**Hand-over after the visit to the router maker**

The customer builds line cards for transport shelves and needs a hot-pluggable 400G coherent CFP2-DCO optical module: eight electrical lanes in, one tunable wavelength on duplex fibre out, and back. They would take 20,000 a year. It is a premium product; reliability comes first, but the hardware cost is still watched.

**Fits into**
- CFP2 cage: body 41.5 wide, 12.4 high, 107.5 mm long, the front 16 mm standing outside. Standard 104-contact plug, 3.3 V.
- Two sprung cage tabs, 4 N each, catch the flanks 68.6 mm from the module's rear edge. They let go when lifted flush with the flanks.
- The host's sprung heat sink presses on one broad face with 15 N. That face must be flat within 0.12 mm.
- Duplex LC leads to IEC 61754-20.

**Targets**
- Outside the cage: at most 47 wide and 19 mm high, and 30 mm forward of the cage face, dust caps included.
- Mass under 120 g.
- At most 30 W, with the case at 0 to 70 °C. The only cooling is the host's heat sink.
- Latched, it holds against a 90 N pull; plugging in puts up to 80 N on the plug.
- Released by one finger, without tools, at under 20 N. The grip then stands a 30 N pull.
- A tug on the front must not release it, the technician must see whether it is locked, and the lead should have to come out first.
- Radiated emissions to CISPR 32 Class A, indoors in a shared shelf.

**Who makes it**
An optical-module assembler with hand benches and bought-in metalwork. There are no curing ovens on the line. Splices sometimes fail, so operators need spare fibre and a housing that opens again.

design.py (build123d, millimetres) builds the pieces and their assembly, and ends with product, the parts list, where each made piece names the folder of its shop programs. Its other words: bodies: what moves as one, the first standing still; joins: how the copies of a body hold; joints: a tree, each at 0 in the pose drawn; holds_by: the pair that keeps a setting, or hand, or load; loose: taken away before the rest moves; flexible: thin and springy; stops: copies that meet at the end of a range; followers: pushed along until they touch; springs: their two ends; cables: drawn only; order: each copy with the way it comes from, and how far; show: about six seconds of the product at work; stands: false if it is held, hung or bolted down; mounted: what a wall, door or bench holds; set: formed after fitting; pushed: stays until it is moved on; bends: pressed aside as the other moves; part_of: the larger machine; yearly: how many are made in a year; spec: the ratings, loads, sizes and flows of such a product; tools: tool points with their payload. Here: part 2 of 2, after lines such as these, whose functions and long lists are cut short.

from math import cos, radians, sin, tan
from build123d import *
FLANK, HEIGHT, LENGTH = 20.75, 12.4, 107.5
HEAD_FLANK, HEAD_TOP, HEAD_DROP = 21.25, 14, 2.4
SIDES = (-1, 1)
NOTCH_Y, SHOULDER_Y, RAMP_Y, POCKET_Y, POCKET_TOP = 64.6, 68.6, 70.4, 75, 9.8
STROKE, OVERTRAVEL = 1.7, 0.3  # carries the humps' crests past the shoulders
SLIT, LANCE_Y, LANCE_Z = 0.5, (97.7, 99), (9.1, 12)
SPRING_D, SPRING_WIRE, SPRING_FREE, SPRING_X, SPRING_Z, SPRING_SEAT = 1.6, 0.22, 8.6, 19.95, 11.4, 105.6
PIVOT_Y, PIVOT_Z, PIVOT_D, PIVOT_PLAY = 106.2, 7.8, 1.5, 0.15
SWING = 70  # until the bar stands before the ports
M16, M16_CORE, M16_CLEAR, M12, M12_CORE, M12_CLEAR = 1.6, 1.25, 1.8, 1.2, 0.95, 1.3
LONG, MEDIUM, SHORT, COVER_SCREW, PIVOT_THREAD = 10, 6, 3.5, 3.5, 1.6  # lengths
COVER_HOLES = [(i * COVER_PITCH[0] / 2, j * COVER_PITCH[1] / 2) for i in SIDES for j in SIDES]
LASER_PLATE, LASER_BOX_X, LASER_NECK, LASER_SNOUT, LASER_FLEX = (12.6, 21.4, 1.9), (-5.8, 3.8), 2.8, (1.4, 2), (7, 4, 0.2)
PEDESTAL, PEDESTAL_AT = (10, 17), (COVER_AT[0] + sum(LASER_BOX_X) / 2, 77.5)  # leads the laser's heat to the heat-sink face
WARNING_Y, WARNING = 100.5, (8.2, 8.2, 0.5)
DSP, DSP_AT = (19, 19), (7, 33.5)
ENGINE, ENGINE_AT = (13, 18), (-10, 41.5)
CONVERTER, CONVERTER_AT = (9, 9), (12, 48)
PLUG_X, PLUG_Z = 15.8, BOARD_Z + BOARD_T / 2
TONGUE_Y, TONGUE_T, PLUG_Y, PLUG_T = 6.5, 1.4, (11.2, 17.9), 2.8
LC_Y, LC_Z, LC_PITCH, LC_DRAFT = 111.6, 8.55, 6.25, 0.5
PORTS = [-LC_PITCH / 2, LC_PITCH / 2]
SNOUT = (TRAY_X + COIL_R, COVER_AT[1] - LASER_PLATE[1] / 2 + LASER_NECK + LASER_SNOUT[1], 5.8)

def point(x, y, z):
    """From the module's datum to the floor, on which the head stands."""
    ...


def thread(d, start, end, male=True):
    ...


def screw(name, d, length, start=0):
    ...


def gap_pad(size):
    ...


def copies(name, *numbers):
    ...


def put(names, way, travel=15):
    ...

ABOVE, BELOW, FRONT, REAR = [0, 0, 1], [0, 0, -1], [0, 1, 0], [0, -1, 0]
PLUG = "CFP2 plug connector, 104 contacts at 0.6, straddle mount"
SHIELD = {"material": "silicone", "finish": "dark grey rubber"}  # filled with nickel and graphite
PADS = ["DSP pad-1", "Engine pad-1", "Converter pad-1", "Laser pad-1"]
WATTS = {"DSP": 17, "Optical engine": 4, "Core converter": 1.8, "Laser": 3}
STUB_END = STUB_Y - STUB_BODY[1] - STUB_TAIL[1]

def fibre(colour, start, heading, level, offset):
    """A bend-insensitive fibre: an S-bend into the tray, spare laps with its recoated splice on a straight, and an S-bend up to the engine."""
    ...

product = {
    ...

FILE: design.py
    "pieces": {
        "Bottom shell": {"folder": "bottom_shell", "material": "aluminium A380", "finish": "nickel"},
        "Top shell": {"folder": "top_shell", "material": "aluminium A380", "finish": "nickel"},
        "Cover": {"folder": "cover", "material": "aluminium 5052-H32", "finish": "nickel"},
        "Slider": {"folder": "slider", "material": "stainless steel 304", "finish": "stainless steel", "set": True},  # half-hard strip
        "Bail": {"folder": "bail", "material": "stainless steel 420", "finish": "copper", "flexible": True},
        "Return spring": {"folder": "return_spring", "material": "stainless steel 304", "finish": "stainless steel"},
        "LC receptacle": {"folder": "lc_receptacle", "material": "zinc", "finish": "nickel"},
        "Dust cap": {"folder": "dust_cap", "material": "TPE", "finish": "white plastic"},
        "Fibre tray": {"folder": "fibre_tray", "material": "PC V0", "finish": "black plastic"},
        "Board": {"folder": "board", "material": "FR4", "finish": "green"},
        "Port gasket": {"folder": "port_gasket", **SHIELD},
        "Seam gasket": {"folder": "seam_gasket", **SHIELD},
        "Label": {"folder": "label", "material": "PET", "finish": "#e4e2e4 plastic"},
        "Warning label": {"folder": "warning_label", "material": "PET", "finish": "#d8b820 plastic"},
        "Plug": {"bought": PLUG, "material": "PPS-GF40", "finish": "black plastic", "grams": 1.2},
        "Plug contacts": {"bought": PLUG, "material": "phosphor bronze", "finish": "gold", "grams": 1},
        "DSP": {"bought": f"coherent DSP chip 400G, BGA 19 x 19, 0.8 V {WATTS['DSP']} W", "finish": "nickel", "grams": 4},
        "Optical engine": {"bought": f"silicon photonic modulator and receiver, BGA 13 x 18, 3.3 V {WATTS['Optical engine']} W", "finish": "nickel", "grams": 3},
        "Core converter": {"bought": f"step-down module 3.3 V to 0.8 V 25 A, BGA 9 x 9, loss {WATTS['Core converter']} W", "finish": "black plastic", "grams": 1.5},
        "Laser": {"bought": f"tunable C-band laser with cooler and flex lead, 3.3 V {WATTS['Laser']} W", "finish": "gold", "grams": 6,
                  "threads": [thread(M12, [x, y, 0], [x, y, -LASER_PLATE[2]], male=False) for x, y in COVER_HOLES]},
        "DSP pad": gap_pad(DSP), "Engine pad": gap_pad(ENGINE), "Converter pad": gap_pad(CONVERTER), "Laser pad": gap_pad(PEDESTAL),
        "Ferrule stub": {"bought": "LC ferrule stub 1.25 with split sleeve and fibre pigtail", "material": "stainless steel 304", "finish": "stainless steel", "grams": 0.4},
        "Shell screw": screw("low-head T5 screw M1.6x10", M16, LONG),
        "Rear screw": screw("low-head T5 screw M1.6x6", M16, MEDIUM),
        "Inner screw": screw("low-head T5 screw M1.6x3.5", M16, SHORT),
        "Cover screw": screw("countersunk T2 screw M1.2x3.5", M12, COVER_SCREW, 0.5),
        "Pivot screw": {**screw("cross-recessed shoulder screw M1.2x1.6, shoulder 1.5 x 3.1", M12, PIVOT_THREAD), "finish": "blackened steel"},
    },
    "bodies": {"frame": ["Bottom shell-1"], "slider": ["Slider-1", "Warning label-1"], "bail": ["Bail-1"],
               "cap 1": ["Dust cap-1"], "cap 2": ["Dust cap-2"]},
    "joins": [
        *[[name, "Board-1", "solder"] for name in ("Plug contacts-1", "DSP-1", "Optical engine-1", "Core converter-1", "Laser-1")],
        *[[name, "Top shell-1", "glue"] for name in PADS + copies("Seam gasket", 1, 2)],
        *[[name, "LC receptacle-1", "press"] for name in copies("Ferrule stub", 1, 2)], ["Fibre tray-1", "Bottom shell-1", "press"],
        ["Label-1", "Bottom shell-1", "glue"], ["Warning label-1", "Slider-1", "glue"],
    ],
    "joints": [
        *[{"name": f"cap {n}", "type": "slide", "on": "frame", "moves": f"cap {n}", "at": point(x, LC_Y, LC_Z), "axis": FRONT,
           "range": [0, 20], "loose": True} for n, x in enumerate(PORTS, 1)],
        {"name": "bail", "type": "hinge", "on": "frame", "moves": "bail", "at": point(0, PIVOT_Y, PIVOT_Z), "axis": [1, 0, 0], "range": [0, SWING],
         "holds_by": ["Bail-1", "Bottom shell-1"]},
        {"name": "latch", "type": "slide", "on": "frame", "moves": "slider", "at": point(0, WARNING_Y, PIVOT_Z), "axis": FRONT, "range": [0, STROKE + OVERTRAVEL]},
    ],
    "followers": [{"joint": "latch", "between": ["Slider-1", "Bail-1"], "pushed": True}],
    "bends": [["Bail-1", "Bottom shell-1"]],  # the legs spring out as the dimples pass from pit to pit
    "stops": [*[{"joint": "bail", "at": angle, "between": ["Bail-1", "Top shell-1"]} for angle in (0, SWING)],
              {"joint": "latch", "at": 0, "between": ["Slider-1", "Bottom shell-1"]},
              {"joint": "latch", "at": STROKE + OVERTRAVEL, "between": ["Slider-1", "Top shell-1"]}],
    "springs": [{"copy": f"Return spring-{n}", "from": ["slider", point(s * SPRING_X, LANCE_Y[1], SPRING_Z)],
                 "to": ["frame", point(s * SPRING_X, SPRING_SEAT, SPRING_Z)]} for n, s in enumerate(SIDES, 1)],
    "cables": [fibre("yellow", (PORTS[0], STUB_END, LC_Z), REAR, 2.6, -5.5), fibre("yellow", (PORTS[1], STUB_END, LC_Z), REAR, 3, -5),
               fibre("blue", SNOUT, FRONT, 3.4, -4.5)],
    "order": [
        {"put": ["Bottom shell-1"]},
        {"group": "card", "steps": [{"put": ["Board-1"]}, put(["DSP-1", "Optical engine-1", "Core converter-1"], BELOW),
                                    put(["Plug-1", "Plug contacts-1"], REAR)]},
        put(["@card"], BELOW), put(["Inner screw-1"], BELOW),
        put(["Laser-1"], BELOW), put(["Cover-1"], ABOVE), put(copies("Cover screw", 1, 2, 3, 4), ABOVE),
        {"group": "ports", "steps": [{"put": ["LC receptacle-1"]}, put(copies("Ferrule stub", 1, 2), FRONT, 20), put(["Port gasket-1"], FRONT)]},
        put(["@ports"], BELOW), put(copies("Inner screw", 2, 3), BELOW),
        put(["Fibre tray-1"], BELOW),  # then the three fibres are spliced beside the shell, and coiled
        # The springs lie slack in their pockets; a pick through each oval window draws them forward while the lances are pressed in
        put(["Return spring-1"], [-1, 0, 0], 5), put(["Return spring-2"], [1, 0, 0], 5), put(["Slider-1"], FRONT, 50),
        {"group": "lid", "steps": [{"put": ["Top shell-1"]}, put(PADS, ABOVE), put(copies("Seam gasket", 1, 2), ABOVE)]},
        put(["@lid"], BELOW), put(copies("Shell screw", 1, 2, 3, 4), ABOVE), put(copies("Rear screw", 1, 2), BELOW),
        put(["Bail-1"], FRONT),  # with its legs sprung apart
        put(["Pivot screw-1"], [-1, 0, 0], 8), put(["Pivot screw-2"], [1, 0, 0], 8),
        put(["Label-1", "Warning label-1"], ABOVE), put(copies("Dust cap", 1, 2), FRONT),
    ],
    "show": [{"move": {"cap 1": 20, "cap 2": 20}, "seconds": 1.2}, {"move": {"bail": SWING}, "seconds": 1.8},
             {"move": {"bail": 0}, "seconds": 1.5}, {"move": {"cap 1": 0, "cap 2": 0}, "seconds": 1.2}],
    "stands": False, "mounted": ["Bottom shell-1", "Top shell-1"], "part_of": "router line card with a CFP2 cage",
    "spec": {
        "size": [2 * HEAD_FLANK, None, HEAD_TOP + HEAD_DROP], "grams": 100, "ip": 20,
        "volts": 3.3, "watts": 26,  # 7.9 A, shared by eight supply contacts
        "mates": [["LC receptacle-1", "LC adapter"]],
        "swap": {"pull": FRONT, "grip": "Bail-1", "release": "bail", "tools": False},
        "work": [{"drive": "bail", "by": "finger", "out": "latch", "travel": STROKE, "newtons": 14}],  # two cage tabs of 4 N, on 45 degree ramps
        "loads": [{"on": "Top shell-1", "newtons": 15, "way": ABOVE, "at": point(*DSP_AT, 0)},
                  {"on": "Bottom shell-1", "newtons": 90, "way": REAR, "at": point(FLANK - 0.5, SHOULDER_Y, POCKET_TOP)},
                  {"on": "Plug-1", "newtons": 80, "way": FRONT, "at": point(0, TONGUE_Y, PLUG_Z)},
                  {"joint": "bail", "newtons": 30}],
    },
}
